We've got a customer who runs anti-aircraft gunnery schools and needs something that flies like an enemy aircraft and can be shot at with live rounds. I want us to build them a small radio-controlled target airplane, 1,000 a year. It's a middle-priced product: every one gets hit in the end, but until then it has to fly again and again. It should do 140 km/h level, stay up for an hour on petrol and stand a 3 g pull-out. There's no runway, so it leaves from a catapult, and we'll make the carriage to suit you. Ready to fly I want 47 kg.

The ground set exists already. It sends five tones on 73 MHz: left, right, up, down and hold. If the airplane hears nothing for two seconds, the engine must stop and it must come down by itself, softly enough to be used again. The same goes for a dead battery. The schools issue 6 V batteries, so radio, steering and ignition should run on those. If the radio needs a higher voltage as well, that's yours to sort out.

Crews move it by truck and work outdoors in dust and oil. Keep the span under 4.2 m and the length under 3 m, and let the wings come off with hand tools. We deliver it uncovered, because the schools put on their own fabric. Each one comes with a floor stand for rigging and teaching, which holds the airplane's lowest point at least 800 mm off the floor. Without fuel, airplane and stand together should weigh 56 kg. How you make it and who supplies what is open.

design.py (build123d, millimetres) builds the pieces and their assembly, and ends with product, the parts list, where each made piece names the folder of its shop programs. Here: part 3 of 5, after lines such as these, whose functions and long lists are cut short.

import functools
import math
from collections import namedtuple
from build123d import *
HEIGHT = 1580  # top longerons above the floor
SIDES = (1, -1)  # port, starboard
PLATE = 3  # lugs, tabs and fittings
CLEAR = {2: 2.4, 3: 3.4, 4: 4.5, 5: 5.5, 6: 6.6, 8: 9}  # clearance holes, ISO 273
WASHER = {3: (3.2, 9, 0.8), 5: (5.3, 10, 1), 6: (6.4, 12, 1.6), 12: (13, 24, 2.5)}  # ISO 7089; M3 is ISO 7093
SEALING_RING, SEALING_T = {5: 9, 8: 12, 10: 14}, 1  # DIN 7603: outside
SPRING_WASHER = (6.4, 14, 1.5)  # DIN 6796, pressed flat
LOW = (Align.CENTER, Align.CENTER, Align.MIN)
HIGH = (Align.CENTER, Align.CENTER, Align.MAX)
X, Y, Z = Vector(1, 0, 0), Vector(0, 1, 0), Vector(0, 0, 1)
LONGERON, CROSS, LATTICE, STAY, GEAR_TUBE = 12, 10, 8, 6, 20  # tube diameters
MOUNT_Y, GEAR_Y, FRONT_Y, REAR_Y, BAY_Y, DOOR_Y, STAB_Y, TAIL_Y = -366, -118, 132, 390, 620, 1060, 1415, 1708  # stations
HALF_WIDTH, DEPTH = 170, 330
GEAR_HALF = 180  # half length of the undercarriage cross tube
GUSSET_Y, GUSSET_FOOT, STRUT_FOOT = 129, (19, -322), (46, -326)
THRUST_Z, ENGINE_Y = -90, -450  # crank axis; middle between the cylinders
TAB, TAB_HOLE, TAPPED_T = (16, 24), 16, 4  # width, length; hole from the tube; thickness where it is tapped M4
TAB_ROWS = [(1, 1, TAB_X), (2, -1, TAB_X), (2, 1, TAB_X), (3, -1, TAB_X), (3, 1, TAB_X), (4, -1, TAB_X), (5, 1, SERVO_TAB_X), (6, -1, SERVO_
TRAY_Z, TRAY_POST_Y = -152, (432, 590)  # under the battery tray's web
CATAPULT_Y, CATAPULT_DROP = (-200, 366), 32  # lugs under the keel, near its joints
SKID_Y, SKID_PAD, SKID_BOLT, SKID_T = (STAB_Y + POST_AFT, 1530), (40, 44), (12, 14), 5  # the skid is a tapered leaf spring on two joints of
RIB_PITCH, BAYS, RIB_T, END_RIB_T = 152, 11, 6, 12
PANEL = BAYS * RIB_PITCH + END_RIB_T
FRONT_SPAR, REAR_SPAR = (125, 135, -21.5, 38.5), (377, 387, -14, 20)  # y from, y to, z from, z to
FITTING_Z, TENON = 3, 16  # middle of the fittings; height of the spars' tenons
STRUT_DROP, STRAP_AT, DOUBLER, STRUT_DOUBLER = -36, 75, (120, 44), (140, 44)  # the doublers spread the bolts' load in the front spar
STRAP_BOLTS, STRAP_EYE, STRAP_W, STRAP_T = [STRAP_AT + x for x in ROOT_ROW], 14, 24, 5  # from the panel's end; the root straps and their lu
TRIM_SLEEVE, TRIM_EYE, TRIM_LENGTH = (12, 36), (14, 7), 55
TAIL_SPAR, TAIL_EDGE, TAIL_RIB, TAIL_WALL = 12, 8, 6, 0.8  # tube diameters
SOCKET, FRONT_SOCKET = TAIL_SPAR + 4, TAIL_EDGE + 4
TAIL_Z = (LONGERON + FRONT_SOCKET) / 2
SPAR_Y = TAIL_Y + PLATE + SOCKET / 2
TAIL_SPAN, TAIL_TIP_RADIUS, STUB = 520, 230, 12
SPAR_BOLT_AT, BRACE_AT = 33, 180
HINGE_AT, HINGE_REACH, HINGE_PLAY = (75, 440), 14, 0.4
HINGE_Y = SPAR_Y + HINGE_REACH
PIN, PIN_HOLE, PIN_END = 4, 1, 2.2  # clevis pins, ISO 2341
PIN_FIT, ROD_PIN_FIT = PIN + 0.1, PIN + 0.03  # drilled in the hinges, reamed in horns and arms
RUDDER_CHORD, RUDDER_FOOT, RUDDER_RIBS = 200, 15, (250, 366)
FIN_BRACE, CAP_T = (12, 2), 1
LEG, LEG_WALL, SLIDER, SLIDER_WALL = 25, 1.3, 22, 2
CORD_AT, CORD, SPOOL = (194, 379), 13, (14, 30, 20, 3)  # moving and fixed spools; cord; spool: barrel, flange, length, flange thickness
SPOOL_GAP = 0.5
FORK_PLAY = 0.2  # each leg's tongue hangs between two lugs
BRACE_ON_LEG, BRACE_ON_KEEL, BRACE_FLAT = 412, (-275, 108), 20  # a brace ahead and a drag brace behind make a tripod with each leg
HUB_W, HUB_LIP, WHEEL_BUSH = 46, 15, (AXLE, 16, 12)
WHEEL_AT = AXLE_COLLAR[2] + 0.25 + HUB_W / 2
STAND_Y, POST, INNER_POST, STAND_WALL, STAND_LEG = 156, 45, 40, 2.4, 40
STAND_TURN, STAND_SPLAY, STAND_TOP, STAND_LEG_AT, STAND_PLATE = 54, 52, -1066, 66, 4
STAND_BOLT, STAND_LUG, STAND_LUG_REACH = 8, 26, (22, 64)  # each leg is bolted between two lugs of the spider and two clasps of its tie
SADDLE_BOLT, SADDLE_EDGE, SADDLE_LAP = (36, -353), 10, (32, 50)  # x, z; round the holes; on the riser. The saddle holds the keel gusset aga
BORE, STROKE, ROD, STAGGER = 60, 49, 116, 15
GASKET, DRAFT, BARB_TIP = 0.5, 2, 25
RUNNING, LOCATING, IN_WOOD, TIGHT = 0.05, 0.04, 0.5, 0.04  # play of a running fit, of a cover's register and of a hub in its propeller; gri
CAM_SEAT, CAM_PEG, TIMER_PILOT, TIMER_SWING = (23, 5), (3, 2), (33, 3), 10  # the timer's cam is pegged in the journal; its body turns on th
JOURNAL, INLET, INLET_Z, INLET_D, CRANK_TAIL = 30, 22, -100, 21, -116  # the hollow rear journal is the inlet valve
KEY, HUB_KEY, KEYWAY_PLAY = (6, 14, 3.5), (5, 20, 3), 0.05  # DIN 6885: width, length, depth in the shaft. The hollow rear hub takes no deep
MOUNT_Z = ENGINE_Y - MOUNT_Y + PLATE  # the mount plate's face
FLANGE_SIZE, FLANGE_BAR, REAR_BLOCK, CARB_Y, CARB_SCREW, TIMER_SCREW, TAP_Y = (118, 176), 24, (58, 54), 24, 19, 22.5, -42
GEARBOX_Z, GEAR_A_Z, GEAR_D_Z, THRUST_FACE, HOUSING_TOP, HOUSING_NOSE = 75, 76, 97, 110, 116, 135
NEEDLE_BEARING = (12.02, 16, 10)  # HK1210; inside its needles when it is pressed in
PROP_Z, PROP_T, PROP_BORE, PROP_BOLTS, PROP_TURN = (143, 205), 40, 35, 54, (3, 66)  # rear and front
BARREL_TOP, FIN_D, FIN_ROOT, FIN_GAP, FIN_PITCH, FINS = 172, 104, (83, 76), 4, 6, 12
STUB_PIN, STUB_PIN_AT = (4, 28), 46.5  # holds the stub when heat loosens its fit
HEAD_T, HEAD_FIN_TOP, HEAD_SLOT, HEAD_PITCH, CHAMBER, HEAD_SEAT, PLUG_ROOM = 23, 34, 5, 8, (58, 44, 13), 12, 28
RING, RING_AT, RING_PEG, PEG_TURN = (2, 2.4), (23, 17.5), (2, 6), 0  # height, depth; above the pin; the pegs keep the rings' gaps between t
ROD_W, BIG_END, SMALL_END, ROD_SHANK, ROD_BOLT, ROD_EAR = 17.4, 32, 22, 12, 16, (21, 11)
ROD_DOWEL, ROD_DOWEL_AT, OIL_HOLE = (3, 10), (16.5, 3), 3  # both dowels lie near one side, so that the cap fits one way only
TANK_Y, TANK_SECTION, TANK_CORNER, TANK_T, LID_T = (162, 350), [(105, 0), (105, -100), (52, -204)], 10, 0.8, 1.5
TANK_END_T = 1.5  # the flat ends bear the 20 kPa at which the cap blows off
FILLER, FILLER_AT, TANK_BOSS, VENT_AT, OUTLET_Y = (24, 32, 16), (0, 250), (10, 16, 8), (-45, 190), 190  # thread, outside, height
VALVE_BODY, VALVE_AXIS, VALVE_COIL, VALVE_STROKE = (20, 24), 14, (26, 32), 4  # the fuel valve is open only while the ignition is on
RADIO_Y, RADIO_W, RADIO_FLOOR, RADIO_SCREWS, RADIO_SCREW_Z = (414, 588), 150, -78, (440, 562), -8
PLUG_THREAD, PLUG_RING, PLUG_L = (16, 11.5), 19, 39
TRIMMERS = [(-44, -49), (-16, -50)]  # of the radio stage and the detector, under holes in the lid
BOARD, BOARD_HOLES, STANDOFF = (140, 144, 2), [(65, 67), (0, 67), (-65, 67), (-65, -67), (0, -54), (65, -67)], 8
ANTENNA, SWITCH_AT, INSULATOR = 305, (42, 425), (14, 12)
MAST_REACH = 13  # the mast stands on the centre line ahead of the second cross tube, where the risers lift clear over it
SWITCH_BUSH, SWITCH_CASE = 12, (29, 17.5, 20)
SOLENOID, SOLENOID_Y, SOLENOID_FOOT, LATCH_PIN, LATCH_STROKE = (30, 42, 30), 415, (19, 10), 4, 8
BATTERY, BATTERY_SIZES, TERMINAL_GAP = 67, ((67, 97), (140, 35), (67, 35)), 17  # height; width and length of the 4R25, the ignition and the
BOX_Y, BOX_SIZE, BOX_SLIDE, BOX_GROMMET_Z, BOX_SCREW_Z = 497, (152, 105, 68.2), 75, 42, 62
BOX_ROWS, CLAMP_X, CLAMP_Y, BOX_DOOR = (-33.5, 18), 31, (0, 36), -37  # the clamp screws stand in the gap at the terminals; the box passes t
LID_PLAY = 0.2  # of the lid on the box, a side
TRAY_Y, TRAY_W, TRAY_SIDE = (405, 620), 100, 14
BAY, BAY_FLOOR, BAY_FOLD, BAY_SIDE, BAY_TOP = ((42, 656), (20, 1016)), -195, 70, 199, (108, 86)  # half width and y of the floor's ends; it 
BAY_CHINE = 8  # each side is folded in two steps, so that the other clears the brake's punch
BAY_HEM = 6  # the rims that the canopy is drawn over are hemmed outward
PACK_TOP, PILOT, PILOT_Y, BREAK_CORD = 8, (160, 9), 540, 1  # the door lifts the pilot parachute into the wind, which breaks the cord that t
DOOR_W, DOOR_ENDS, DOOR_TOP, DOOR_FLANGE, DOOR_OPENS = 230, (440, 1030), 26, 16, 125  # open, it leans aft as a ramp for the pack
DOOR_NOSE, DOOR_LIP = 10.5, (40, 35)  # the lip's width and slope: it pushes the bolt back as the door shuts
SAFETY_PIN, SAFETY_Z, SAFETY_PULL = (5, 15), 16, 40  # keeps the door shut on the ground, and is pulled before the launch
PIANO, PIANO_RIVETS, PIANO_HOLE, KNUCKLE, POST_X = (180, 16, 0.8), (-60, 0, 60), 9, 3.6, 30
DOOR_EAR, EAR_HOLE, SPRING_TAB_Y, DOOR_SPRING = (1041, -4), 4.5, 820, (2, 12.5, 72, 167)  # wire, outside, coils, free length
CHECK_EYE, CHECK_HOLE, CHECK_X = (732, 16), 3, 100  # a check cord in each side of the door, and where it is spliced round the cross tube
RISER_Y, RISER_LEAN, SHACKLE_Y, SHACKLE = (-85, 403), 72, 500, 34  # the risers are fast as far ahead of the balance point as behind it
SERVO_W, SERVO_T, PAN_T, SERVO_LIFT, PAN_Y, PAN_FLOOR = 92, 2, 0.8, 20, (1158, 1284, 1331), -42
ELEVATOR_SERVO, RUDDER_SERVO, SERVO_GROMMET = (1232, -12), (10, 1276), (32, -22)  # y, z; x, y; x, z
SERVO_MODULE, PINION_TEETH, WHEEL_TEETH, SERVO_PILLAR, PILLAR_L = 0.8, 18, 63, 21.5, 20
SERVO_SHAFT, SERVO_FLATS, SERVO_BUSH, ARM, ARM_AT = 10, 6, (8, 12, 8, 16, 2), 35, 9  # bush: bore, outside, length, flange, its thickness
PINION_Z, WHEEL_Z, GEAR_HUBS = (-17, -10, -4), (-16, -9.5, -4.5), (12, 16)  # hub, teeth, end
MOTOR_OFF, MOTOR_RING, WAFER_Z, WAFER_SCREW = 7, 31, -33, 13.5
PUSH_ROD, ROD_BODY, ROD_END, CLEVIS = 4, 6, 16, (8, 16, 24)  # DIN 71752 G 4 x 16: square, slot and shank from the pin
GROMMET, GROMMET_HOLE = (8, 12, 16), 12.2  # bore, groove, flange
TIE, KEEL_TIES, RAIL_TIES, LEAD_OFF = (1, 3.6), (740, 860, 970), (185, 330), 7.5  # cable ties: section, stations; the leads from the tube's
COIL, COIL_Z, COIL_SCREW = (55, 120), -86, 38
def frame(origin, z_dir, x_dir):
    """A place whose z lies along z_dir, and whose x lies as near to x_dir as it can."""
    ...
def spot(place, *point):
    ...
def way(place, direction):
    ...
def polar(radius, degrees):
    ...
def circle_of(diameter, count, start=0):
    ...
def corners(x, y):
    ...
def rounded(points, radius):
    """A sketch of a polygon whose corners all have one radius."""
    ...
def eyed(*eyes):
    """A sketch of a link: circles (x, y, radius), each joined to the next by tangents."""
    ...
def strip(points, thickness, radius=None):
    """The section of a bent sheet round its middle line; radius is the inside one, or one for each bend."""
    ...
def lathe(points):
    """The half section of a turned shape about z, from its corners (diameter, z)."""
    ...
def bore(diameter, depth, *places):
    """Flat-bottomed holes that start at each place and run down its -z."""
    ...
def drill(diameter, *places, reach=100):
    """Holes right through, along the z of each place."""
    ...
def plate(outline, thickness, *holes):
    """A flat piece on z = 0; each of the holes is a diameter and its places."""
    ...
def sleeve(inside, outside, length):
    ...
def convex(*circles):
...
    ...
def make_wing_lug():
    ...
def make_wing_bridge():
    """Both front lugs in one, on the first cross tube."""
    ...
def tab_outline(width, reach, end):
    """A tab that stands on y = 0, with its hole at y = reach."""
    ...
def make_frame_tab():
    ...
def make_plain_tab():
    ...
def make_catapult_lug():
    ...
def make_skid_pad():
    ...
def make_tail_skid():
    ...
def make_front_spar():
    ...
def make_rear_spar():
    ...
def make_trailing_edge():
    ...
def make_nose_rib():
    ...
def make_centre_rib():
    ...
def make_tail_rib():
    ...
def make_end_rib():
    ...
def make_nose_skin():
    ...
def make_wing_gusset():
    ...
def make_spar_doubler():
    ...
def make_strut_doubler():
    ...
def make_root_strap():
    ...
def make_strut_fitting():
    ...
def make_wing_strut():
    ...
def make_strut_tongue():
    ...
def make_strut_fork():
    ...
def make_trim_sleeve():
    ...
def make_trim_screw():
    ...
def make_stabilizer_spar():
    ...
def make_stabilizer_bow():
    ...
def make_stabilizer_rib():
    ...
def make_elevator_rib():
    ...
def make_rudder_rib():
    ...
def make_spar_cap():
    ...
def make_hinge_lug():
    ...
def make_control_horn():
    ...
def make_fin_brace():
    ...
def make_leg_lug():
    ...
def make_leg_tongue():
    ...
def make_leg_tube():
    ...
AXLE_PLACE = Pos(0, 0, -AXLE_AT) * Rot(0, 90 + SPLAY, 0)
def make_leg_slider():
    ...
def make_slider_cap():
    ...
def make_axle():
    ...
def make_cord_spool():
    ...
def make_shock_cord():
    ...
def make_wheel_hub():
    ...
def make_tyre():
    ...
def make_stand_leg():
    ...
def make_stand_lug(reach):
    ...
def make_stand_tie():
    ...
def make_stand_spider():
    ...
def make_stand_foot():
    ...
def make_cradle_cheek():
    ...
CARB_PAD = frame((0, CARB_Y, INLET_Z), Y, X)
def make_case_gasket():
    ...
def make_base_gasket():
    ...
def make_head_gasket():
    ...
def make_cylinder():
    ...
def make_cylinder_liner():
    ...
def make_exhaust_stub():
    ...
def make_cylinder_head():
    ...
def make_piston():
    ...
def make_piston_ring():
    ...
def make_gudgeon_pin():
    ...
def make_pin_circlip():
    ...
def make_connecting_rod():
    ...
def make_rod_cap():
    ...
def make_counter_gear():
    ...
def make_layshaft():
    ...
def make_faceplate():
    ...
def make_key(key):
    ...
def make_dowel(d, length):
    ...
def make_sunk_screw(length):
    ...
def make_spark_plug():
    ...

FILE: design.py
def make_timer():
    with BuildPart() as timer:
        with BuildSketch():
            RectangleRounded(2 * TIMER_SCREW + 10, 40, 8)
        extrude(amount=4)
        Cylinder(18, 30, align=LOW)
        bore(TIMER_PILOT[0], TIMER_PILOT[1] + 0.5, (0, 0, TIMER_PILOT[1] + 0.5))
        bore(12.2, 22, (0, 0, 22))
        with BuildSketch():
            for turn in (0, 180):
                SlotArc(Edge.make_circle(TIMER_SCREW, start_angle=turn - TIMER_SWING, end_angle=turn + TIMER_SWING), CLEAR[4])
        extrude(amount=4, mode=Mode.SUBTRACT)
    return timer.part


def make_timer_cam():
    with BuildPart() as cam:
        revolve(lathe([(0, -CAM_SEAT[1]), (CAM_SEAT[0], -CAM_SEAT[1]), (CAM_SEAT[0], 0), (12, 0), (12, 21), (0, 21)]), Axis.Z)
        with Locations(frame((0, 0, -CAM_PEG[1]), -Y, X)):
            Cylinder(CAM_PEG[0] / 2 - RUNNING, JOURNAL / 2 - 1, align=LOW)
    return cam.part


BARBS = [point for z in range(9, BARB_TIP, 4) for point in ((7, z), (5.8, z + 4))]


@functools.cache
def make_hose_barb():
    with BuildPart() as barb:  # M10 x 1
        revolve(lathe([(4, -8), (8.8, -8), (10, -7.4), (10, -1), (8.7, -1), (8.7, 5), (6, 5), (6, 9), *BARBS, (4, BARB_TIP)]), Axis.Z)
        with BuildSketch():
            RegularPolygon(7, 6, major_radius=False)
            Circle(2, mode=Mode.SUBTRACT)
        extrude(amount=5)
    return barb.part


# Fuel tank


def make_tank_shell():
    with BuildPart() as shell:
        extrude(Plane.XZ * strip(TANK_PATH, TANK_T, TANK_CORNER), TANK_Y[1] - TANK_Y[0] - 2 * TANK_END_T, dir=Y)
        drill(TANK_BOSS[0] + 1, (0, OUTLET_Y - TANK_Y[0] - TANK_END_T, TANK_SECTION[-1][1]))
    return shell.part


def make_tank_end():
    with BuildSketch() as outline:
        add(strip(TANK_PATH, TANK_T, TANK_CORNER))
        with BuildLine():
            FilletPolyline(*TANK_PATH, radius=TANK_CORNER + TANK_T / 2)
            Line(TANK_PATH[-1], TANK_PATH[0])
        make_face()
    return plate(outline.sketch, TANK_END_T)


def make_tank_top():
    (x, front), (_, rear), wide = TANK_SCREWS[0], TANK_SCREWS[-1], TANK_SECTION[0][0] + 2
    half = [(x + 8, front - 8), (wide, TANK_Y[0] - 3), (wide, TANK_Y[1] + 3), (x + 8, rear + 8), (x - 8, rear + 8), (x - 20, TANK_Y[1] + 3)]
    return plate(rounded(half + [(-x, y) for x, y in half[::-1]], 4), LID_T, (CLEAR[4], TANK_SCREWS), (FILLER[0] + 1, [FILLER_AT]), (TANK_BOSS[0] + 1, [VENT_AT]))


def make_filler_neck():
    return sleeve(*FILLER)  # tapped M24 x 1.5


def make_tank_boss():
    return sleeve(*TANK_BOSS)  # tapped M10 x 1


def make_filler_cap():
    d, outside, _ = FILLER
    with BuildPart() as cap:
        revolve(lathe([(d - 6, -10), (d, -10), (d, 0), (outside + 4, 0), (outside + 4, 6), (outside, 8), (0, 8), (0, 4), (d - 6, 4)]), Axis.Z)
        with Locations((0, 0, 8)):
            Box(outside - 2, 4, 6, align=LOW)
            Cylinder(4, 8, align=LOW)  # bleed button
    return cap.part


VALVE_SEAT = frame((0, 6, VALVE_AXIS), Y, X)


def make_fuel_valve():
    (wide, high), (d, long) = VALVE_BODY, VALVE_COIL
    with BuildPart() as valve:  # M10 x 1
        revolve(lathe([(0, -8), (8.8, -8), (10, -7.4), (10, 0), (0, 0)]), Axis.Z)
        Box(wide, wide, high, align=LOW)
        with Locations(frame((0, -wide / 2, VALVE_AXIS), -Y, X)):
            Cylinder(d / 2, long, align=LOW)
        revolve(VALVE_SEAT * lathe([(0, 0), (6, 0), (6, 9), *BARBS, (0, BARB_TIP)]), Axis(VALVE_SEAT.position, Y))
        bore(14, 12, VALVE_SEAT)
        bore(6.1, long + 12, VALVE_SEAT)
        bore(4, BARB_TIP, VALVE_SEAT * Pos(0, 0, BARB_TIP))
        bore(4, VALVE_AXIS + 8, (0, 0, VALVE_AXIS))
    return valve.part


def make_valve_plunger():
    with BuildPart() as plunger:
        Cylinder(3, VALVE_COIL[1] + 12 - VALVE_STROKE, align=HIGH)
    return plunger.part


# Receiver, latch and batteries


def make_receiver_case():
    length = RADIO_Y[1] - RADIO_Y[0]
    with BuildPart() as case:
        pan(RADIO_W, length, 1, TAB_TOP - RADIO_FLOOR - 0.3, -TAB_TOP - RADIO_FLOOR)
        drill(4.2, *BOARD_HOLES, reach=2)
        drill(CLEAR[3], *(sideways(RADIO_W / 2, y - RADIO_MID, RADIO_SCREW_Z - RADIO_FLOOR) for y in RADIO_SCREWS), reach=RADIO_W + 1)
        drill(PLUG_THREAD[0] + 0.2, *(Pos(0, -RADIO_MID, -RADIO_FLOOR) * place for place in SOCKET_PLACES.values()), reach=2)
    return case.part


def make_receiver_lid():
    x, (front, rear), deck = RADIO_W / 2 - 1 - 2 * LID_T, RADIO_Y, Pos(0, 0, TAB_TOP)
    with BuildPart() as lid:
        sheet(deck, LID_T, *[(side * x, y) for side, y in ((1, RADIO_MOUNTS[0][1] - 9), (1, RADIO_MOUNTS[-1][1] + 9), (-1, RADIO_MOUNTS[-1][1] + 9), (-1, RADIO_MOUNTS[0][1] - 9))])
        fillet(lid.edges().filter_by(Axis.Z), 6)
        fold(deck, (x, rear - 3), (x, front + 3), -90, LID_T, 15)
        fold(deck, (-x, front + 3), (-x, rear - 3), -90, LID_T, 15)
        drill(CLEAR[4], *RADIO_MOUNTS)
        drill(2.3, *(sideways(RADIO_W / 2, y, RADIO_SCREW_Z) for y in RADIO_SCREWS), reach=RADIO_W + 1)
        drill(2.3, *SOLENOID_SCREWS)
        drill(6, *[(x, RADIO_MID + y) for x, y in TRIMMERS])
        drill(SWITCH_BUSH + 0.2, SWITCH_AT)
    return lid.part


def make_receiver_board():
    return plate(RectangleRounded(*BOARD[:2], 2), BOARD[2], (3.2, BOARD_HOLES))


def make_socket():
    (d, long), bore_d = PLUG_THREAD, 13.2
    with BuildPart() as socket:  # M16 x 1, with its solder cups
        revolve(lathe([(0, -12), (9, -12), (9, -7.5), (15, -7.5), (15, -2.5), (PLUG_RING, -2.5), (PLUG_RING, 0), (d, 0), (d, long), (bore_d, long), (bore_d, 1), (0, 1)]), Axis.Z)
    return socket.part


def make_socket_nut():
    return plate(RegularPolygon(9, 6, major_radius=False), 2, (PLUG_THREAD[0], [(0, 0)]))


def make_plug():
    d, mouth = PLUG_THREAD[0], PLUG_THREAD[1] - 1
    with BuildPart() as plug:
        revolve(lathe([(0, 0), (12.9, 0), (12.9, mouth), (d, mouth), (d, 3.5), (PLUG_RING, 3.5), (PLUG_RING, 14), (17, 14), (17, 28), (11, 32), (11, PLUG_L), (0, PLUG_L)]), Axis.Z)
    return plug.part


def make_mast_tab():
    return plate(tab_outline(28, MAST_REACH, 10), PLATE, (8.2, [(0, MAST_REACH)]))


def make_antenna():
    with BuildPart() as rod:
        Cylinder(2, ANTENNA, align=LOW)  # M4 at its foot
    return rod.part


def make_antenna_base():
    d, high = INSULATOR
    with BuildPart() as base:
        revolve(lathe([(0, -12), (3, -12), (3, -9), (8, -9), (8, 0), (d, 0), (d, 3), (d - 4, high), (4, high), (4, high - 8), (0, high - 8)]), Axis.Z)
    return base.part


def make_toggle_switch():
    with BuildPart() as switch:
        Cylinder(SWITCH_BUSH / 2, SWITCH_BUSH, align=LOW)
        Box(*SWITCH_CASE, align=HIGH)
        with Locations(Location((0, 0, 8), (0, 9, 0))):
            Cone(2, 3, 18.5, align=LOW)
            with Locations((0, 0, 18.4)):
                Sphere(2.95)
        with Locations(*[(x, 0, -SWITCH_CASE[2]) for x in (0, 9.5)]):
            Box(0.8, 6.3, 8, align=HIGH)  # terminals
    return switch.part


def make_switch_nut():
    return plate(RegularPolygon(7, 6, major_radius=False), 2, (SWITCH_BUSH, [(0, 0)]))


def make_solenoid():
    wide, long, high = SOLENOID
    with BuildPart() as solenoid:
        Box(wide, long, high, align=LOW)
        fillet(solenoid.edges().filter_by(Axis.Y).group_by(Axis.Z)[-1], 4)
        Box(2 * SOLENOID_FOOT[0] + 8, 2 * SOLENOID_FOOT[1] + 8, 1.5, align=LOW)
        drill(CLEAR[3], *corners(*SOLENOID_FOOT)[::2])
        drill(LATCH_PIN + 0.1, frame((0, 0, high / 2), Y, X))
        bore(10.1, long - 8, frame((0, -long / 2, high / 2), -Y, X))
    return solenoid.part


def make_solenoid_plunger():
    core, tip, tail = SOLENOID[1] / 2 - 8, DOOR_ENDS[0] + 5 - SOLENOID_Y, LATCH_STROKE - SOLENOID[1] / 2 - 9
    with BuildPart() as plunger:
        revolve(lathe([(0, tail), (10, tail), (10, core), (LATCH_PIN, core), (LATCH_PIN, tip - 1), (LATCH_PIN - 2, tip), (0, tip)]), Axis.Z)
    return plunger.part


def make_battery_tray():
    """A channel, drawn with its flanges up; it is welded in with them down."""
    with BuildPart() as tray:
        pan(TRAY_W, TRAY_Y[1] - TRAY_Y[0], LID_T, 0, TRAY_SIDE)
        with BuildSketch():
            with Locations((-CLAMP_X, BOX_Y + sum(CLAMP_Y) / 2 - sum(TRAY_Y) / 2)):
                SlotCenterToCenter(2 * BOX_SLIDE + CLAMP_Y[1] - CLAMP_Y[0] - 0.5, CLEAR[5], rotation=90)
        extrude(amount=LID_T, mode=Mode.SUBTRACT)
    return tray.part


def lid_screws(out=0):
    """Beside the front row of batteries, and behind the gap in the rear one."""
    wide, long, _ = BOX_SIZE
    return [*(sideways(side * (wide / 2 + out), BOX_ROWS[0], BOX_SCREW_Z) for side in SIDES), frame((CLAMP_X, long / 2 + out, BOX_SCREW_Z), Y, X)]


BOX_GROMMET = frame((CLAMP_X, BOX_SIZE[1] / 2, BOX_GROMMET_Z), Y, X)


def make_battery_box():
    wide, long, high = BOX_SIZE
    with BuildPart() as box:
        pan(wide, long, 1, high - 1, high - 1)
        drill(6.4, *[(CLAMP_X, y) for y in CLAMP_Y], reach=2)
        drill(2.3, *lid_screws(), reach=2)
        drill(GROMMET_HOLE, BOX_GROMMET, reach=2)
    return box.part


def make_battery_lid():
    x, y, deck = BOX_SIZE[0] / 2 + LID_PLAY - 1, BOX_SIZE[1] / 2 + LID_PLAY - 1, Pos(0, 0, BOX_SIZE[2])
    outline = [(-x, -y - 1), (-x, y), (x, y), (x, -y - 1)]
    with BuildPart() as lid:
        sheet(deck, 1, *outline)
        for a, b in zip(outline, outline[1:]):
            fold(deck, a, b, -90, 1, 11)
        drill(CLEAR[3], *lid_screws(), reach=2)
    return lid.part

def make_battery(wide, length, lantern=False):
    """A dry battery that lies along y from y = 0; its terminals stand on its end, or in a channel in its top."""
    with BuildPart() as battery:
        Box(wide, length, BATTERY, align=(Align.CENTER, Align.MIN, Align.MIN))
        fillet(battery.edges(), 3)
        if not lantern:
            with Locations((0, 0, BATTERY)):
                Box(wide - 14, 3 * length, 12, mode=Mode.SUBTRACT)
        with Locations(*[frame((side * 14, length, BATTERY / 2), Y, X) if lantern else Pos(side * 14, length / 2, BATTERY - 6) for side in SIDES]):
            Cylinder(2.5, TERMINAL_GAP if lantern else 4, align=LOW)
    return battery.part


# Parachute bay and door


def make_parachute_tray():
    inset = BAY_CHINE / 2 / math.cos(math.radians(BAY_FOLD / 2))
    ends = (wide, front), (narrow, rear) = [(x - inset, y) for x, y in BAY]
    floor, wall = Pos(0, 0, BAY_FLOOR), TAB_TOP - BAY_FLOOR - 3
    skew = BAY_SIDE * math.cos(math.radians(BAY_FOLD)) * (wide - narrow) / (rear - front)
    with BuildPart() as tray:
        sheet(floor, 1, (wide, front), (narrow, rear), (-narrow, rear), (-wide, front))
        for side, edge in zip(SIDES, (ends[::-1], [(-x, y) for x, y in ends])):
            chine = fold(floor, *edge, BAY_FOLD / 2, 1, BAY_CHINE)
            length, height, lean = math.dist(*edge), BAY_SIDE - inset - 2, (side * skew + 2, side * skew - 2)
            flank = fold(chine, (0, BAY_CHINE), (length, BAY_CHINE), BAY_FOLD / 2, 1, height, lean)
            fold(flank, (lean[0], height), (length + lean[1], height), -180, 1, BAY_HEM)
        for (x, y), turn, half in zip(ends, SIDES, BAY_TOP):
            end = fold(floor, (turn * x, y), (-turn * x, y), 90, 1, wall, (x - half, half - x))
            fold(end, (x - half, wall), (x + half, wall), -90, 1, (17, 19)[turn > 0])
        drill(CLEAR[4], *BAY_SCREWS, reach=5)
    return tray.part


def make_parachute():
    sections, brim = [], -9
    for (x, y), inward in zip(BAY, SIDES):
        shoulder = x - 2 + (brim - BAY_FLOOR - 1) / math.tan(math.radians(BAY_FOLD))
        half = [(x - 1, BAY_FLOOR + 1), (shoulder, brim), (shoulder, PACK_TOP)]
        sections.append(Plane.XZ.offset(-y - inward) * rounded(half + [(-x, z) for x, z in half[::-1]], 14))
    with BuildPart() as pack:
        loft(sections, ruled=True)
    return pack.part


def make_pilot_parachute():
    with BuildPart() as pack:
        Cylinder(PILOT[0] / 2, PILOT[1], align=LOW)
        fillet(pack.edges().filter_by(GeomType.CIRCLE), 4)
    return pack.part


def make_break_cord():
    wide, high = PILOT[0] + BREAK_CORD, PILOT[1] + 1 + BREAK_CORD
    with BuildSketch(Plane.XZ) as outline:
        RectangleRounded(wide, high, BREAK_CORD, align=(Align.CENTER, Align.MIN))
    with BuildPart() as loop:
        with BuildSketch(Plane.XY.offset(high / 2)):
            with Locations((wide / 2, 0)):
                Circle(BREAK_CORD / 2)
        sweep(path=outline.sketch.wire())
    return loop.part


def make_shackle():
    with BuildPart() as shackle:
        with BuildLine():
            FilletPolyline((-10, 0), (-10, SHACKLE), (10, SHACKLE), (10, 0), radius=9)
        with BuildSketch(Plane((-10, 0, 0), z_dir=Y)):
            Circle(3)
        sweep()
        with Locations(Rot(0, 90, 0)):
            Cylinder(3, 34)
            with Locations((0, 0, -10), (0, 0, 10)):
                Cylinder(6, 7)
    return shackle.part


def make_door():
    x, (front, rear), skin, hem = DOOR_W / 2 - 2, (DOOR_ENDS[0] + 2, DOOR_ENDS[1] - 2), Pos(0, 0, DOOR_TOP - 1), DOOR_TOP - 2
    outline = [(-x, rear), (x, rear), (x, front), (-x, front)]
    with BuildPart() as door:
        sheet(skin, 1, *outline)
        _, port, nose, _ = (fold(skin, a, b, -90, 1, DOOR_NOSE if a[1] == b[1] == front else DOOR_FLANGE) for a, b in zip(outline, outline[1:] + outline[:1]))
        (wide, slope), (down, out) = DOOR_LIP, polar(1, DOOR_LIP[1])
        fold(nose, (x - wide / 2, DOOR_NOSE), (x + wide / 2, DOOR_NOSE), -slope, 1, (hem - DOOR_NOSE - DECK_TOP - 2 * out) / down)  # rests on the receiver
        ear = rear - DOOR_EAR[0], hem - DOOR_EAR[1]
        extrude(port * eyed((0, 8, 6), (*ear, 5)), 1, dir=way(port, Z))
        drill(EAR_HOLE, port * Pos(*ear), reach=2)
        drill(CHECK_HOLE, *[sideways(side * x, *CHECK_EYE) for side in SIDES], reach=3)
        drill(LATCH_PIN + 0.3, nose * Pos(x, hem - LATCH_Z), reach=2)
        drill(SAFETY_PIN[0] + 0.3, sideways(x, CROSS_Y[3], SAFETY_Z), reach=3)
        drill(2 * BREAK_CORD, *[(side * (PILOT[0] + BREAK_CORD) / 2, PILOT_Y) for side in SIDES])
        drill(3.1, *[(x, DOOR_HINGE.Y - PIANO_HOLE) for x in PIANO_RIVETS])
    return door.part


def make_safety_lug():
    with BuildSketch() as outline:
        add(eyed((0, 2, 8), (0, SAFETY_Z, 6)))
        Rectangle(20, 20, align=(Align.CENTER, Align.MAX), mode=Mode.SUBTRACT)
        Circle(CROSS / 2, mode=Mode.SUBTRACT)
    return plate(outline.sketch, PLATE, (SAFETY_PIN[0] + 0.3, [(0, SAFETY_Z)]))


def make_safety_pin():
    d, long = SAFETY_PIN
    with BuildPart() as pin:
        revolve(lathe([(0, -long), (d - 2, -long), (d, 1 - long), (d, 0), (d + 3, 0), (d + 3, 5), (0, 5)]), Axis.Z)
        with Locations(Location((0, 0, 13), (90, 0, 0))):
            Torus(10, 0.8)  # its pull ring
    return pin.part


def make_hinge_bar():
    return plate(Pos(0, 2) * RectangleRounded(PIANO[0], PIANO[1] - 2, 2), 2, (3.1, [(x, 0) for x in PIANO_RIVETS]))


def make_hinge_post():
    """It carries the hinge bar, and its nose stops the open door."""
    y, ledge = CROSS_Y[4], DOOR_TOP - 2
    nose = [tuple(DOOR_HINGE + Vector(0, -reach, -KNUCKLE / 2).rotate(Axis.X, -DOOR_OPENS))[1:] for reach in (44, 34)]
    with BuildSketch() as outline:
        Polygon((y - 8, 1), (y + 9, 1), (y + 9, nose[0][1] - 4), *nose, (y - 2, ledge), (y - 16, ledge), (y - 16, ledge - 6), align=None)
        with Locations((y, 0)):
            Circle(CROSS / 2, mode=Mode.SUBTRACT)
    return plate(outline.sketch, PLATE)


def make_hinge_leaf(side):
    """One leaf of the piano hinge, about its pin along x; the fixed leaf lies aft and holds the pin."""
    long, wide, thick = PIANO
    with BuildPart() as leaf:
        with Locations((0, side * wide / 2, (thick - KNUCKLE) / 2)):
            Box(long, wide, thick)
        Cylinder(KNUCKLE / 2, long, rotation=(0, 90, 0))
        with Locations(*[(20 * k, 0, 0) for k in range(-4 + (side > 0), 5, 2)]):
            Box(20.2, KNUCKLE + 0.6, KNUCKLE + 0.1, mode=Mode.SUBTRACT)
        Cylinder(1 if side > 0 else 1.03, long, rotation=(0, 90, 0), mode=Mode.ADD if side > 0 else Mode.SUBTRACT)
        drill(3.1, *[(x, side * PIANO_HOLE) for x in PIANO_RIVETS])
    return leaf.part


def make_door_spring():
    wire, outside, *_ = DOOR_SPRING
    return sleeve(outside - 2 * wire, outside, round(SPRING_RUN.length - 2 * SPRING_TIP, 1))


# Servo


def make_servo_chassis():
    x, skin, (front, knee, rear) = SERVO_W / 2 - 2 * SERVO_T, Pos(0, 0, SERVO_TOP - SERVO_T), PAN_Y
    ends = SERVO_MOUNTS[0][1] - 7, SERVO_MOUNTS[-1][1] + 7
    with BuildPart() as chassis:
        sheet(skin, SERVO_T, (x, ends[0]), (x, ends[1]), (-x, ends[1]), (-x, ends[0]))
        fillet(chassis.edges().filter_by(Axis.Z), 8)
        fold(skin, (-x, front), (-x, rear), -90, SERVO_T, SERVO_TOP - 2 * SERVO_T - PAN_FLOOR, (0, knee - rear))
        fold(skin, (x, rear), (x, front), -90, SERVO_T, 9)
        drill(CLEAR[4], *SERVO_MOUNTS)
        for drive in DRIVES:
            drill(SERVO_BUSH[1], drive, reach=3)
            drill(CLEAR[3], *(drive * Pos(*place) for place in PILLARS), reach=3)
    return chassis.part


def make_servo_pan():
    t, (front, knee, rear), floor = PAN_T, PAN_Y, Pos(0, 0, PAN_FLOOR)
    x, rise = SERVO_W / 2 - 2 * SERVO_T, TAB_TOP + SERVO_LIFT - PAN_FLOOR
    slope = round(math.degrees(math.atan2(rise, rear - knee)))
    ramp = (rise - 3 * t * (1 - math.cos(math.radians(slope)))) / math.sin(math.radians(slope))
    with BuildPart() as servo_pan:
        sheet(floor, t, (x, front + 2 * t), (x, knee), (-x, knee), (-x, front + 2 * t))
        fold(fold(floor, (x, front + 2 * t), (-x, front + 2 * t), 90, t, rise - 3 * t), (0, rise - 3 * t), (2 * x, rise - 3 * t), -90, t, front - SERVO_MOUNTS[0][1] + 5)
        fold(fold(floor, (-x, knee), (x, knee), slope, t, ramp), (0, ramp), (2 * x, ramp), -slope, t, SERVO_MOUNTS[-1][1] - rear + 4)
        fold(floor, (x, knee), (x, front + 2 * t), 90, t, rise - 5, (knee - rear + 6, 0))
        drill(CLEAR[4], *SERVO_MOUNTS)
        drill(38, DRIVES[1] * Pos(SERVO_CENTRES + MOTOR_OFF, 0))
        drill(9, DRIVES[1] * Pos(SERVO_CENTRES + MOTOR_OFF - 21, 0))  # for the motor's lead
        drill(GROMMET_HOLE, frame((SERVO_GROMMET[0], front, SERVO_GROMMET[1]), Y, X), reach=2)
    return servo_pan.part


def make_motor_plate():
    outline = convex((SERVO_CENTRES + MOTOR_OFF, 0, 19.5), *[(x, y, 4.5) for x, y in PILLARS])
    return plate(outline, PLATE, (SERVO_BUSH[1], [(0, 0)]), (12.3, [(SERVO_CENTRES, 0)]), (CLEAR[3], PILLARS + MOTOR_SCREWS), (3, WAFER_SCREWS))  # tapped M3


def servo_gear_section(bore_d, hub, teeth, levels):
    foot, start, end = levels
    tip = SERVO_MODULE * (teeth + 2)
    return [(bore_d, foot), (hub, foot), (hub, start), (tip, start), (tip, end), (bore_d, end)]


def servo_gear(bore_d, hub, teeth, levels):
    foot, start, end = levels
    with BuildPart() as gear:
        extrude(Plane.XY.offset(start) * involute(SERVO_MODULE, teeth, 0.08), end - start, dir=Z)
        with Locations((0, 0, foot)):
            Cylinder(hub / 2, start - foot, align=LOW)
        drill(bore_d, (0, 0))
    return gear.part


GRUB = frame((0, GEAR_HUBS[0] / 2, sum(PINION_Z[:2]) / 2), Y, X)
GEAR_PIN = frame((0, GEAR_HUBS[1] / 2, sum(WHEEL_Z[:2]) / 2), Y, X)


def make_servo_pinion():
    with BuildPart() as pinion:
        add(servo_gear(6.02, GEAR_HUBS[0], PINION_TEETH, PINION_Z))
        bore(3, GEAR_HUBS[0] / 2, GRUB)  # tapped M3
    return pinion.part


def make_servo_gear():
    with BuildPart() as gear:
        add(servo_gear(SERVO_SHAFT, GEAR_HUBS[1], WHEEL_TEETH, WHEEL_Z))
        drill(3, GEAR_PIN)
    return gear.part


SHAFT_FLATS = (WAFER_Z - 1, WAFER_Z + 3), (ARM_AT - PLATE / 2, ARM_AT + PLATE / 2 - 0.3)


def servo_shaft_section():
    journal, seat, (start, _), (_, end) = SERVO_BUSH[0] - 0.04, SERVO_SHAFT - 0.02, *SHAFT_FLATS
    low, high = MOTOR_Z + PLATE + SERVO_BUSH[4] + 0.1, -SERVO_T - SERVO_BUSH[4] - 0.1
    return [(0, start), (journal - 0.6, start), (journal, start + 0.3), (journal, low), (seat, low), (seat, high), (journal, high), (journal, end - 0.3), (journal - 0.6, end), (0, end)]


def make_servo_shaft():
    with BuildPart() as shaft:
        revolve(lathe(servo_shaft_section()), Axis.Z)
        for start, end in SHAFT_FLATS:
            with Locations(*[(side * (SERVO_FLATS / 2 + 1.98), 0, start) for side in SIDES]):
                Box(4, SERVO_SHAFT, end - start, align=LOW, mode=Mode.SUBTRACT)
        drill(3, GEAR_PIN)
        bore(3, 10, (0, 0, SHAFT_FLATS[1][1]))  # tapped M3
    return shaft.part


def make_servo_arm():
    with BuildSketch() as outline:
        add(eyed((0, 0, 8), (0, ARM, 5.5)))
        add(double_d(SERVO_BUSH[0] + 0.1, SERVO_FLATS + 0.05), mode=Mode.SUBTRACT)
    return plate(outline.sketch, PLATE, (ROD_PIN_FIT, [(0, ARM)]))


def push_rod_section(run):
    end = round(run.length) / 2 - CLEVIS[1] - 1
    half = [(0, end), (PUSH_ROD - 0.8, end), (PUSH_ROD, end - 0.4), (PUSH_ROD, end - ROD_END), (ROD_BODY, end - ROD_END - 2)]
    return half + [(d, -z) for d, z in half[::-1]]


def push_rod(run):
    with BuildPart() as rod:
        revolve(lathe(push_rod_section(run)), Axis.Z)  # M4 at both ends
    return rod.part


def make_elevator_rod():
    return push_rod(PUSH_RODS[0])


def make_rudder_rod():
    return push_rod(PUSH_RODS[1])


def make_clevis():
    side, slot, end = CLEVIS
    with BuildPart() as clevis:
        with Locations((0, 0, -5)):
            Box(side, side, slot + 7, align=LOW)
            chamfer(clevis.edges().filter_by(Axis.X).group_by(Axis.Z)[0], 2)
            Box(side / 2, 2 * side, slot + 5, align=LOW, mode=Mode.SUBTRACT)
        with Locations((0, 0, end)):
            Cylinder(side / 2 - 0.1, end - slot - 1, align=HIGH)
        drill(PUSH_ROD, (0, 0))
        drill(PIN + 0.05, Rot(0, 90, 0))
    return clevis.part


def make_gear_motor():
    with BuildPart() as motor:
        with Locations((0, -MOTOR_OFF)):
            for d, length in ((37, 24), (34.5, 54.8), (10, 57.3)):
                Cylinder(d / 2, length, align=HIGH)
            with Locations((-11, 0, -54.8), (11, 0, -54.8)):
                Box(0.5, 3, 6, align=HIGH)  # terminals
            bore(3, 3.5, *circle_of(MOTOR_RING, 6, 30))
        Cylinder(6, 6, align=LOW)
        drill(6.06, (0, 0), reach=6)
    return motor.part


def make_motor_shaft():
    with BuildPart() as shaft:
        revolve(lathe([(0, -5.9), (6, -5.9), (6, 20.5), (5, 21), (0, 21)]), Axis.Z)
        with Locations((0, 5.5, 9)):
            Box(6, 6, 12, align=LOW, mode=Mode.SUBTRACT)
    return shaft.part


def make_switch_wafer():
    with BuildPart() as wafer:
        extrude(eyed((0, -WAFER_SCREW, 3.5), (0, 0, 12), (0, WAFER_SCREW, 3.5)), 2, dir=Z)
        with Locations(*WAFER_SCREWS):
            Cylinder(2.75, MOTOR_Z - WAFER_Z, align=LOW)
        drill(13.1, (0, 0))
        bore(16.1, 0.9, (0, 0, 1.45))
        drill(3.2, *WAFER_SCREWS)
    return wafer.part


def make_switch_rotor():
    with BuildPart() as rotor:
        revolve(lathe([(0, 0), (13, 0), (13, 0.6), (16, 0.6), (16, 1.4), (13, 1.4), (13, 2), (0, 2)]), Axis.Z)
        extrude(double_d(SERVO_BUSH[0], SERVO_FLATS), 2, dir=Z, mode=Mode.SUBTRACT)
    return rotor.part


def make_coil_plate():
    low = COIL_Z - COIL_SCREW - 8
    outline = rounded([(30, -GEAR_TUBE / 2), (-30, -GEAR_TUBE / 2), (-10, low), (10, low)], 3)
    return plate(outline, TAPPED_T, (4, [(0, COIL_Z + side * COIL_SCREW) for side in SIDES]))  # tapped M4


def make_ignition_coil():
    d, length = COIL
    half = [(0, length / 2), (12, length / 2), (14, length / 2 - 12), (d - 8, length / 2 - 14), (d, length / 2 - 18), (d, 12), (d + 2, 12)]
    with BuildPart() as coil:
        revolve(lathe(half + [(d, -z) for d, z in half[::-1]]), Axis.Z)
        with Locations((0, -d / 2 - 0.5, 0)):
            Box(2 * COIL_SCREW + 12, 2, 24)  # foot of its band
        with Locations(*[frame((0, 0, side * 30), Y, X) for side in SIDES]):
            Cylinder(2, d / 2 + 7, align=LOW)  # terminals
        drill(CLEAR[4], *(Location((side * COIL_SCREW, 0, 0), (90, 0, 0)) for side in SIDES))
    return coil.part


@functools.cache
def make_tapping_screw():
    with BuildPart() as screw:  # 2.9 x 6.5, ISO 7049
        revolve(lathe([(0, -6.5), (0.6, -6.5), (2.9, -4.2), (2.9, 0), (5.5, 0), (5.5, 1.4), (3.6, 2.4), (0, 2.4)]), Axis.Z)
    return screw.part


def make_grommet():
    inside, hole, outside = GROMMET
    with BuildPart() as grommet:
        with Locations((0, 0, 1), (0, 0, -2)):
            Cylinder(outside / 2, 2)
        fillet(grommet.edges(), 0.8)
        Cylinder(hole / 2, 1, align=HIGH)
        Hole(inside / 2)
        fillet(grommet.edges().filter_by(GeomType.CIRCLE).filter_by(lambda edge: abs(edge.radius - inside / 2) < 0.01), 0.4)
    return grommet.part


@functools.cache
def make_rivet(grip):
    dome = [(5.3, 0), (4.4, 1), (2.6, 1.6), (0, 1.8)]
    with BuildPart() as rivet:  # solid, 3
        revolve(lathe([*[(d, -grip - z) for d, z in dome[::-1]], (3, -grip), (3, 0), *dome]), Axis.Z)
    return rivet.part


def make_flanged_bush():
    inside, outside, length, flange, thick = SERVO_BUSH
    with BuildPart() as bush:
        revolve(lathe([(inside, thick), (flange, thick), (flange, 0), (outside, 0), (outside, thick - length), (inside, thick - length)]), Axis.Z)
        rims = bush.edges().filter_by(GeomType.CIRCLE).group_by(Axis.Z)
        chamfer(rims[0] + rims[-1], 0.4)
    return bush.part


@functools.cache
def make_cable_tie(bundle):
    """Round a longeron and a bundle of leads."""
    loop = lambda out: convex((0, 0, LONGERON / 2 + out), (LEAD_OFF + bundle / 6 - 0.5, 0, bundle / 2 + out))
    with BuildSketch() as outline:
        add(loop(TIE[0]))
        add(loop(0), mode=Mode.SUBTRACT)
        with Locations((0, LONGERON / 2 + 2.4)):
            Rectangle(5, 4)  # its head
    return plate(outline.sketch, TIE[1])


def make_clinch_nut():
    with BuildPart() as nut:  # M5
        revolve(lathe([(5, -0.9), (6.4, -0.9), (6.4, 0), (8.7, 0), (8.7, 2), (5, 2)]), Axis.Z)
    return nut.part


def make_wing_screw():
    with BuildPart() as screw:  # M5 x 10, DIN 316
        revolve(lathe([(0, -10), (5, -10), (5, 0), (10, 0), (8, 6.5), (0, 6.5)]), Axis.Z)
        extrude(Plane.XZ * eyed((-8.5, 9, 4), (0, 4, 2.5), (8.5, 9, 4)), 1, both=True)
    return screw.part


def make_grub_screw():
    with BuildPart() as screw:  # M3 x 3, ISO 4026
        revolve(lathe([(0, -3), (2.3, -3), (3, -2.65), (3, 0), (0, 0)]), Axis.Z)
        with BuildSketch():
            RegularPolygon(0.75, 6, major_radius=False)
        extrude(amount=-1.5, mode=Mode.SUBTRACT)
    return screw.part


if __name__ == "__main__":
    def far(place, grip):
        """Where the nut sits of a bolt whose head bears at place."""
        return place * Pos(0, 0, -grip) * Rot(180, 0, 0)

    def across(y, thickness=PLATE):
        """The place of a flat piece that stands across the fuselage, from y aft."""
        return frame((0, y + thickness, 0), -Y, X)

    def tab_at(x, y, aft):
        return Pos(x, y + aft * CROSS / 2, PLATE / 2 - TAPPED_T) * Rot(0, 0, 90 - 90 * aft)

    def under_keel(y):
        """On the keel's underside: x along it, z square to it."""
        return frame(keel(y).point, X.cross(keel(y).axis), keel(y).axis) * Pos(0, 0, -LONGERON / 2)

    truss = {name: tube.place * make_truss_tube(name) for name, (tube, *_) in TRUSS.items()}
    longeron, wing_lug, frame_tab, plain_tab, catapult_lug = make_top_longeron(), make_wing_lug(), make_frame_tab(), make_plain_tab(), make_catapult_lug()
    tabs = [tab_at(side * x, CROSS_Y[k], aft) for k, aft, x in TAB_ROWS for side in SIDES]
    lug_y = FRONT_SPAR[1] + STRAP_T, REAR_SPAR[0] - 2 * STRAP_T  # the outer faces of the front straps and of the rear lugs
    catapult_lugs = [under_keel(y) * Rot(-90, 0, 0) * Pos(0, 0, -PLATE / 2) for y in CATAPULT_Y]
    skid_pad, skid_pads = make_skid_pad(), [under_keel(y) * Pos(0, 0, -TAPPED_T) * Rot(0, 0, turn) for y, turn in zip(SKID_Y, (180, 0))]
    skid = skid_pads[1]

    wings = [wing_place(side) for side in SIDES]
    rib_at = lambda x, thickness: Plane.YZ.offset(x - thickness / 2).location
    ribs = [wing * rib_at(END_RIB_T / 2 + k * RIB_PITCH, RIB_T) for wing in wings for k in range(1, BAYS)]
    end_ribs = [wing * rib_at(x, END_RIB_T) for wing in wings for x in (END_RIB_T / 2, PANEL - END_RIB_T / 2)]
    fitting_y = FRONT_SPAR[1], REAR_SPAR[0] - PLATE
    straps = [wing * frame((x, y + STRAP_T / 2, FITTING_Z), Y, inward * X) * Pos(0, 0, -STRAP_T / 2) for wing in wings for y in (FRONT_SPAR[1], REAR_SPAR[0] - STRAP_T) for x, inward in ((0, 1), (PANEL, -1))]
    gusset_rows = (FRONT_SPAR[1], 1, FRONT_SPAR[3] - 1), (REAR_SPAR[0], -1, REAR_SPAR[3]), (REAR_SPAR[1], 1, REAR_SPAR[3] - 7)  # y, aft or ahead, top
    gussets = [wing * frame((x, y, z - PLATE / 2), Z * inward * aft, X * inward) * Pos(0, 0, -PLATE / 2) for wing in wings for x, inward in ((END_RIB_T, 1), (PANEL - END_RIB_T, -1)) for y, aft, z in gusset_rows]
    spar_bolts = [wing * frame((x, y, FITTING_Z), out * Y, X) for wing in wings for y, out in ((FRONT_SPAR[0] - PLATE, -1), (REAR_SPAR[1], 1)) for x in SPAR_BOLTS]
    spar_nuts = [wing * frame((x, y + out * (PLATE if abs(x - PANEL / 2) < STRUT_DOUBLER[0] else STRAP_T), FITTING_Z), out * Y, X)
                 for wing in wings for y, out in ((FRONT_SPAR[1], 1), (REAR_SPAR[0], -1)) for x in SPAR_BOLTS]  # on the strut fittings and on the thicker straps
    spar_doubler, strut_doubler = make_spar_doubler(), make_strut_doubler()
    struts = [frame(strut_run(side).a, strut_run(side).axis, Y) for side in SIDES]
    trims = [strut * Pos(TRIM_AFT, 0, STRUT_LENGTH) for strut in struts]
    wing_bolts = [frame((side * x, y, z), out * Y, X) for side in SIDES for x, y, z, out in (
        (ROOT_EYE.X, lug_y[0], ROOT_EYE.Z, 1), (ROOT_EYE.X, lug_y[1], ROOT_EYE.Z, -1), (STRUT_FOOT[0], FRONT_SPAR[1], STRUT_FOOT[1], 1), (strut_run(1).b.X, FRONT_SPAR[1] + PLATE, strut_run(1).b.Z, 1))]
    wing_grips = 2 * [2 * STRAP_T, 2 * STRAP_T, 2 * PLATE, 2 * PLATE]  # all have one length, so that crews can't mix them up
    trim_bolts = [trim * frame((TRIM_EYE[1] / 2 + PLATE, 0, 0), X, Z) for trim in trims]
    front_spar, rear_spar, trailing_edge, nose_skin, wing_gusset = make_front_spar(), make_rear_spar(), make_trailing_edge(), make_nose_skin(), make_wing_gusset()
    nose_rib, centre_rib, tail_rib, end_rib, root_strap, strut_fitting = make_nose_rib(), make_centre_rib(), make_tail_rib(), make_end_rib(), make_root_strap(), make_strut_fitting()
    wing_strut, strut_tongue, strut_fork, trim_sleeve, trim_screw = make_wing_strut(), make_strut_tongue(), make_strut_fork(), make_trim_sleeve(), make_trim_screw()

    tail = Pos(0, SPAR_Y, TAIL_Z)
    stabs = [tail * Rot(0, turn, 0) for turn in (0, 180, -90)]  # port, starboard, fin
    aft_of = Pos(0, 2 * HINGE_REACH, 0)
    elevator, rudder = stabs[0] * aft_of, stabs[2] * aft_of
    hinge_faces = [(stab, x, inward) for stab in stabs for x, inward in zip(HINGE_AT, (1, -1))]  # the outer face of each fixed lug
    fixed_lugs = [stab * frame((x, 0, 0), inward * X, Y) for stab, x, inward in hinge_faces]
    moving_lugs = [place * Pos(2 * HINGE_REACH, 0, PLATE + HINGE_PLAY) * Rot(0, 0, 180) for place in fixed_lugs]
    hinge_pins = [place * Pos(HINGE_REACH, 0, 0) * Rot(180, 0, 0) for place in fixed_lugs]
    horns = [frame((HORN_EYES[0].X - PLATE / 2, HINGE_Y + HINGE_REACH, TAIL_Z), X, Y), frame((0, HINGE_Y + HINGE_REACH, HORN_EYES[1].Z + PLATE / 2), -Z, Y)]
    brace_face = TAIL_SPAR / 2 + FIN_BRACE[1]
    tail_bolts = [(tail * Pos(side * SPAR_BOLT_AT, 0, SOCKET / 2), SOCKET) for side in SIDES] + [(stabs[2] * Pos(SPAR_BOLT_AT, 0, SOCKET / 2), SOCKET)]
    tail_bolts += [(tail * Pos(side * BRACE_AT, 0, brace_face), brace_face + TAIL_SPAR / 2) for side in SIDES] + [(stabs[2] * Pos(BRACE_AT, 0, brace_face), 2 * brace_face)]
    stab_spar, stab_bow, stab_rib, hinge_lug, fin_brace = make_stabilizer_spar(), make_stabilizer_bow(), make_stabilizer_rib(), make_hinge_lug(), make_fin_brace()
    elevator_rib, rudder_rib, control_horn, spar_cap = make_elevator_rib(), make_rudder_rib(), make_control_horn(), make_spar_cap()
    spar_ends = [place * frame((x, 0, 0), out * X, Y) for place, x, out in (*((stab, TAIL_SPAN, 1) for stab in stabs), (elevator, TAIL_SPAN, 1), (elevator, -TAIL_SPAN, -1), (rudder, TIP, 1), (rudder, RUDDER_FOOT, -1))]

    legs = [leg_place(side) for side in SIDES]
    axles = [leg * AXLE_PLACE for leg in legs]
    wheels = [axle * Pos(0, 0, WHEEL_AT) for axle in axles]
    spool_at = lambda leg, down, face, gap: leg * frame((0, face * (LEG / 2 + gap), -down), face * Y, Z)
    cord_bolts = [spool_at(leg, CORD_AT[0], 1, SPOOL_GAP + SPOOL[2]) for leg in legs]
    cord_out = SPOOL[2] - SPOOL[3] - CORD / 2 - 0.5  # the cord's middle from the leg's wall
    leg_tabs = [tab for y in BRACE_ON_KEEL for side in SIDES for tab in brace_tabs(side, y)]
    fork_w = 3 * PLATE + FORK_PLAY
    leg_bolts = [frame(leg.position + LEG_NORMAL * fork_w / 2, LEG_NORMAL, X) for leg in legs]
    brace_bolts = [tab * Pos(0, TAB_HOLE, PLATE) for tab in leg_tabs]
    leg_lug, leg_tongue, leg_tube, leg_slider, axle, cord_spool = make_leg_lug(), make_leg_tongue(), make_leg_tube(), make_leg_slider(), make_axle(), make_cord_spool()
    slider_cap, shock_cord, wheel_hub, tyre, wheel_bush = make_slider_cap(), make_shock_cord(), make_wheel_hub(), make_tyre(), sleeve(*WHEEL_BUSH)
    stand = Pos(0, STAND_Y, 0)
    stand_arms = [stand * Rot(0, 0, STAND_TURN + 120 * k) for k in range(3)]
    stand_leg, stand_tie, stand_spider, cradle_cheek = make_stand_leg(), make_stand_tie(), make_stand_spider(), make_cradle_cheek()
    stand_foot, stand_feet = make_stand_foot(), [arm * Pos(STAND_LEG_AT + STAND_DROP * STAND_LEAN, 0, -HEIGHT) for arm in stand_arms]
    stand_lug, stand_clasp = (make_stand_lug(reach) for reach in STAND_LUG_REACH)
    stand_knees = [[arm * Pos(STAND_LEG_AT + drop * STAND_LEAN, 0, STAND_TOP - drop) for arm in stand_arms] for drop in STAND_BOLT_DROPS]
    stand_bolts = [knee * frame((0, STAND_LEG / 2 + STAND_PLATE, 0), Y, X) for knees in stand_knees for knee in knees]
    cradle_bolts = [frame(spot(lug, 0, CATAPULT_DROP - LONGERON / 2, PLATE / 2) + X * (PLATE / 2 + STAND_PLATE), X, Y) for lug in catapult_lugs]
    saddle_bolts = [frame((side * SADDLE_BOLT[0], GUSSET_Y, SADDLE_BOLT[1]), -Y, X) for side in SIDES]

    engine = frame((0, ENGINE_Y, THRUST_Z), -Y, X)
    along = lambda z, turn=0: engine * Pos(0, 0, z) * Rot(0, 0, turn)
    necks = [engine * neck for neck in NECKS]
    pistons = [neck * Pos(0, 0, STROKE / 2 + ROD) for neck in necks]
    big_ends = [engine * Pos(side * STROKE / 2, 0, side * STAGGER - ROD_W / 2) * Rot(0, 0, 90 - 90 * side) for side in SIDES]
    counters = [engine * Pos(*LAYSHAFTS[0], GEARBOX_Z + 0.2) * Rot(0, 0, FIRST_TURN), engine * Pos(*LAYSHAFTS[1], THRUST_FACE - 0.2) * Rot(0, 0, SECOND_TURN) * Rot(180, 0, 0)]
    rear_hub = along(0, HUB_TURN)
    props = [hub * Pos(0, 0, z) * Rot(0, 0, turn) for hub, z, turn in zip((rear_hub, engine), PROP_Z, HUB_BOLT_TURN)]
    pressure_tap, carburettor = engine * frame((0, TAP_Y, MOUNT_Z + 3 - SEALING_T), -Z, X), engine * CARB_PAD * Pos(0, 0, GASKET)
    cylinder, cylinder_liner, cylinder_head, exhaust_stub, piston, piston_ring = make_cylinder(), make_cylinder_liner(), make_cylinder_head(), make_exhaust_stub(), make_piston(), make_piston_ring()
    connecting_rod, rod_cap, counter_gear, faceplate, key, spark_plug = make_connecting_rod(), make_rod_cap(), make_counter_gear(), make_faceplate(), make_key(KEY), make_spark_plug()
    case_gasket, base_gasket, head_gasket, gudgeon_pin, layshaft, sunk_screw = make_case_gasket(), make_base_gasket(), make_head_gasket(), make_gudgeon_pin(), make_layshaft(), make_sunk_screw(20)
    ring_peg, pin_circlip, stub_pin = make_dowel(*RING_PEG), make_pin_circlip(), make_dowel(*STUB_PIN)
    rod_dowel, needle_bearing, spring_washer = make_dowel(*ROD_DOWEL), sleeve(*NEEDLE_BEARING), sleeve(*SPRING_WASHER)
    head_seats = [neck * Pos(x, y, BARREL_TOP + HEAD_SEAT) for neck in necks for x, y in STUDS]

    tank_top, tank_floor = Pos(0, 0, TAB_TOP), Pos(0, OUTLET_Y, TAB_TOP + TANK_SECTION[-1][1] - TANK_T / 2) * Rot(180, 0, 0)
    tank_bosses = [Pos(*VENT_AT, DECK_TOP), tank_floor]
    tank_barbs = [place * Pos(0, 0, TANK_BOSS[2] + SEALING_T) for place in tank_bosses]
    radio = Pos(0, RADIO_MID, RADIO_FLOOR)
    battery_box = Pos(0, BOX_Y, TRAY_Z + LID_T)
    batteries = [battery_box * Pos(CLAMP_X - TERMINAL_GAP / 2 - BATTERY_SIZES[0][1], BOX_ROWS[1], 1) * Rot(0, 0, -90), battery_box * Pos(0, BOX_ROWS[0] - BATTERY_SIZES[1][1] / 2, 1),
                 battery_box * Pos(CLAMP_X + TERMINAL_GAP / 2, BOX_ROWS[1], 1) * Rot(0, 0, -90)]
    clamps = [battery_box * Pos(CLAMP_X, y) for y in CLAMP_Y]
    sockets, socket, socket_nut, plug = list(SOCKET_PLACES.values()), make_socket(), make_socket_nut(), make_plug()
    mast, safety_pin = Pos(*ANTENNA_AT, TAB_TOP), frame((DOOR_W / 2, CROSS_Y[3], SAFETY_Z), X, Y)
    grommets = [battery_box * BOX_GROMMET, frame((SERVO_GROMMET[0], PAN_Y[0] - 0.1, SERVO_GROMMET[1]), -Y, X)]
    coil = frame((0, GEAR_Y + PLATE / 2 + COIL[0] / 2 + 1.5, COIL_Z), X, Z) * Rot(0, 0, 180)
    riser_tabs = [longeron_tab(y, side, RISER_LEAN) for y in RISER_Y for side in SIDES]
    clevises = [frame(end, run.axis * inward, way(drive, Z)) for run, drive in zip(PUSH_RODS, DRIVES) for end, inward in ((run.a, 1), (run.b, -1))]
    rod_pins = [place * frame((CLEVIS[0] / 2, 0, 0), X, Y) for place in clevises]
    motor_plate, servo_pinion, servo_wheel, servo_shaft, servo_arm, clevis = make_motor_plate(), make_servo_pinion(), make_servo_gear(), make_servo_shaft(), make_servo_arm(), make_clevis()
    gear_motor, motor_shaft, switch_wafer, switch_rotor, flanged_bush, grub_screw = make_gear_motor(), make_motor_shaft(), make_switch_wafer(), make_switch_rotor(), make_flanged_bush(), make_grub_screw()
    tank_end, tank_boss, hinge_post, grommet, standoff = make_tank_end(), make_tank_boss(), make_hinge_post(), make_grommet(), sleeve(3, 4.2, STANDOFF)
    pillar, servo_spacer, gear_pin, pinion_place = sleeve(3, 6, PILLAR_L), sleeve(4.3, 8, SERVO_LIFT), make_dowel(3, GEAR_HUBS[1]), MOTOR * Pos(0, 0, -MOTOR_Z)

    assembly = Compound(children=[
        Pos() * make_keel(),  # Keel-1
        *[Rot(0, turn, 0) * longeron for turn in (0, 180)],  # Top longeron
        frame((-GEAR_HALF, GEAR_Y, 0), X, Y) * make_undercarriage_tube(),  # Undercarriage tube-1
        Pos(0, 0, THRUST_Z) * across(MOUNT_Y - PLATE) * make_mount_plate(),  # Mount plate-1
        across(TAIL_Y) * make_tail_plate(),  # Tail plate-1
        Pos(0, 0, -DEPTH) * across(GUSSET_Y) * make_keel_gusset(),  # Keel gusset-1
        truss["Lower nose tube left"],  # Lower nose tube left-1
        truss["Lower nose tube right"],  # Lower nose tube right-1
        truss["Upper nose tube left"],  # Upper nose tube left-1
        truss["Upper nose tube right"],  # Upper nose tube right-1
        truss["Nose diagonal left"],  # Nose diagonal left-1
        truss["Nose diagonal right"],  # Nose diagonal right-1
        truss["Nose post left"],  # Nose post left-1
        truss["Nose post right"],  # Nose post right-1
        truss["Post 1 left"],  # Post 1 left-1
        truss["Post 1 right"],  # Post 1 right-1
        truss["Post 2 left"],  # Post 2 left-1
        truss["Post 2 right"],  # Post 2 right-1
        truss["Post 3 left"],  # Post 3 left-1
        truss["Post 3 right"],  # Post 3 right-1
        truss["Post 4 left"],  # Post 4 left-1
        truss["Post 4 right"],  # Post 4 right-1
        truss["Post 5 left"],  # Post 5 left-1
        truss["Post 5 right"],  # Post 5 right-1
        truss["Diagonal 1 left"],  # Diagonal 1 left-1
        truss["Diagonal 1 right"],  # Diagonal 1 right-1
        truss["Diagonal 2 left"],  # Diagonal 2 left-1
        truss["Diagonal 2 right"],  # Diagonal 2 right-1
        truss["Diagonal 3 left"],  # Diagonal 3 left-1
        truss["Diagonal 3 right"],  # Diagonal 3 right-1
        truss["Diagonal 4 left"],  # Diagonal 4 left-1
        truss["Diagonal 4 right"],  # Diagonal 4 right-1
        truss["Diagonal 5 left"],  # Diagonal 5 left-1
        truss["Diagonal 5 right"],  # Diagonal 5 right-1
        truss["Diagonal 6 left"],  # Diagonal 6 left-1
        truss["Diagonal 6 right"],  # Diagonal 6 right-1
        truss["Keel hanger left"],  # Keel hanger left-1
        truss["Keel hanger right"],  # Keel hanger right-1
        truss["Cross tube 1"],  # Cross tube 1-1
        truss["Cross tube 2"],  # Cross tube 2-1
        truss["Cross tube 3"],  # Cross tube 3-1
        truss["Cross tube 4"],  # Cross tube 4-1
        truss["Cross tube 5"],  # Cross tube 5-1
        truss["Cross tube 6"],  # Cross tube 6-1
        truss["Tray post 1"],  # Tray post 1-1
        truss["Tray post 2"],  # Tray post 2-1
        truss["Nose stay"],  # Nose stay-1
        truss["Front stay"],  # Front stay-1
        truss["Tail stay"],  # Tail stay-1
        across(FRONT_SPAR[1] - STRAP_T, STRAP_T) * make_wing_bridge(),  # Wing bridge-1
        *[frame((side * HALF_WIDTH, lug_y[1] + STRAP_T * (side > 0), 0), -side * Y, side * X) * wing_lug for side in SIDES],  # Wing lug
        *[place * frame_tab for place in tabs],  # Frame tab
        *[place * catapult_lug for place in catapult_lugs],  # Catapult lug
        *[place * skid_pad for place in skid_pads],  # Skid pad
        skid * make_tail_skid(),  # Tail skid-1
        *[far(skid * Pos(x, y), SKID_T) * make_cap_screw(5, 20) for x, y in SKID_HOLES],  # Skid screw
        *[skid * Pos(x, y, TAPPED_T) * make_nut(5) for x, y in SKID_HOLES],  # Skid nut
        *[wing * across(FRONT_SPAR[1], 0) * front_spar for wing in wings],  # Front spar
        *[wing * across(REAR_SPAR[1], 0) * rear_spar for wing in wings],  # Rear spar
        *[wing * trailing_edge for wing in wings],  # Trailing edge
        *[place * nose_rib for place in ribs],  # Nose rib
        *[place * centre_rib for place in ribs],  # Centre rib
        *[place * tail_rib for place in ribs],  # Tail rib
        *[place * end_rib for place in end_ribs],  # End rib
        *[wing * nose_skin for wing in wings],  # Nose skin
        *[place * wing_gusset for place in gussets],  # Wing gusset
        *[wing * Pos(x, 0, FITTING_Z) * across(FRONT_SPAR[0] - PLATE) * spar_doubler for wing in wings for x in (STRAP_AT, PANEL - STRAP_AT)],  # Spar doubler
        *[wing * Pos(PANEL / 2, 0, FITTING_Z) * across(FRONT_SPAR[0] - PLATE) * strut_doubler for wing in wings],  # Strut doubler
        *[place * root_strap for place in straps],  # Root strap
        *[wing * Pos(PANEL / 2, 0, FITTING_Z) * across(y) * strut_fitting for wing in wings for y in fitting_y],  # Strut fitting
        *[place * make_washer(5) for place in spar_bolts],  # Spar washer
        *[place * Pos(0, 0, WASHER[5][2]) * make_bolt(5, 30) for n, place in enumerate(spar_bolts) if n // len(SPAR_BOLTS) % 2 == 0],  # Front spar bolt
        *[place * Pos(0, 0, WASHER[5][2]) * make_bolt(5, 25) for n, place in enumerate(spar_bolts) if n // len(SPAR_BOLTS) % 2 == 1],  # Rear spar bolt
        *[place * make_nut(5) for place in spar_nuts],  # Spar nut
        *[strut * wing_strut for strut in struts],  # Wing strut
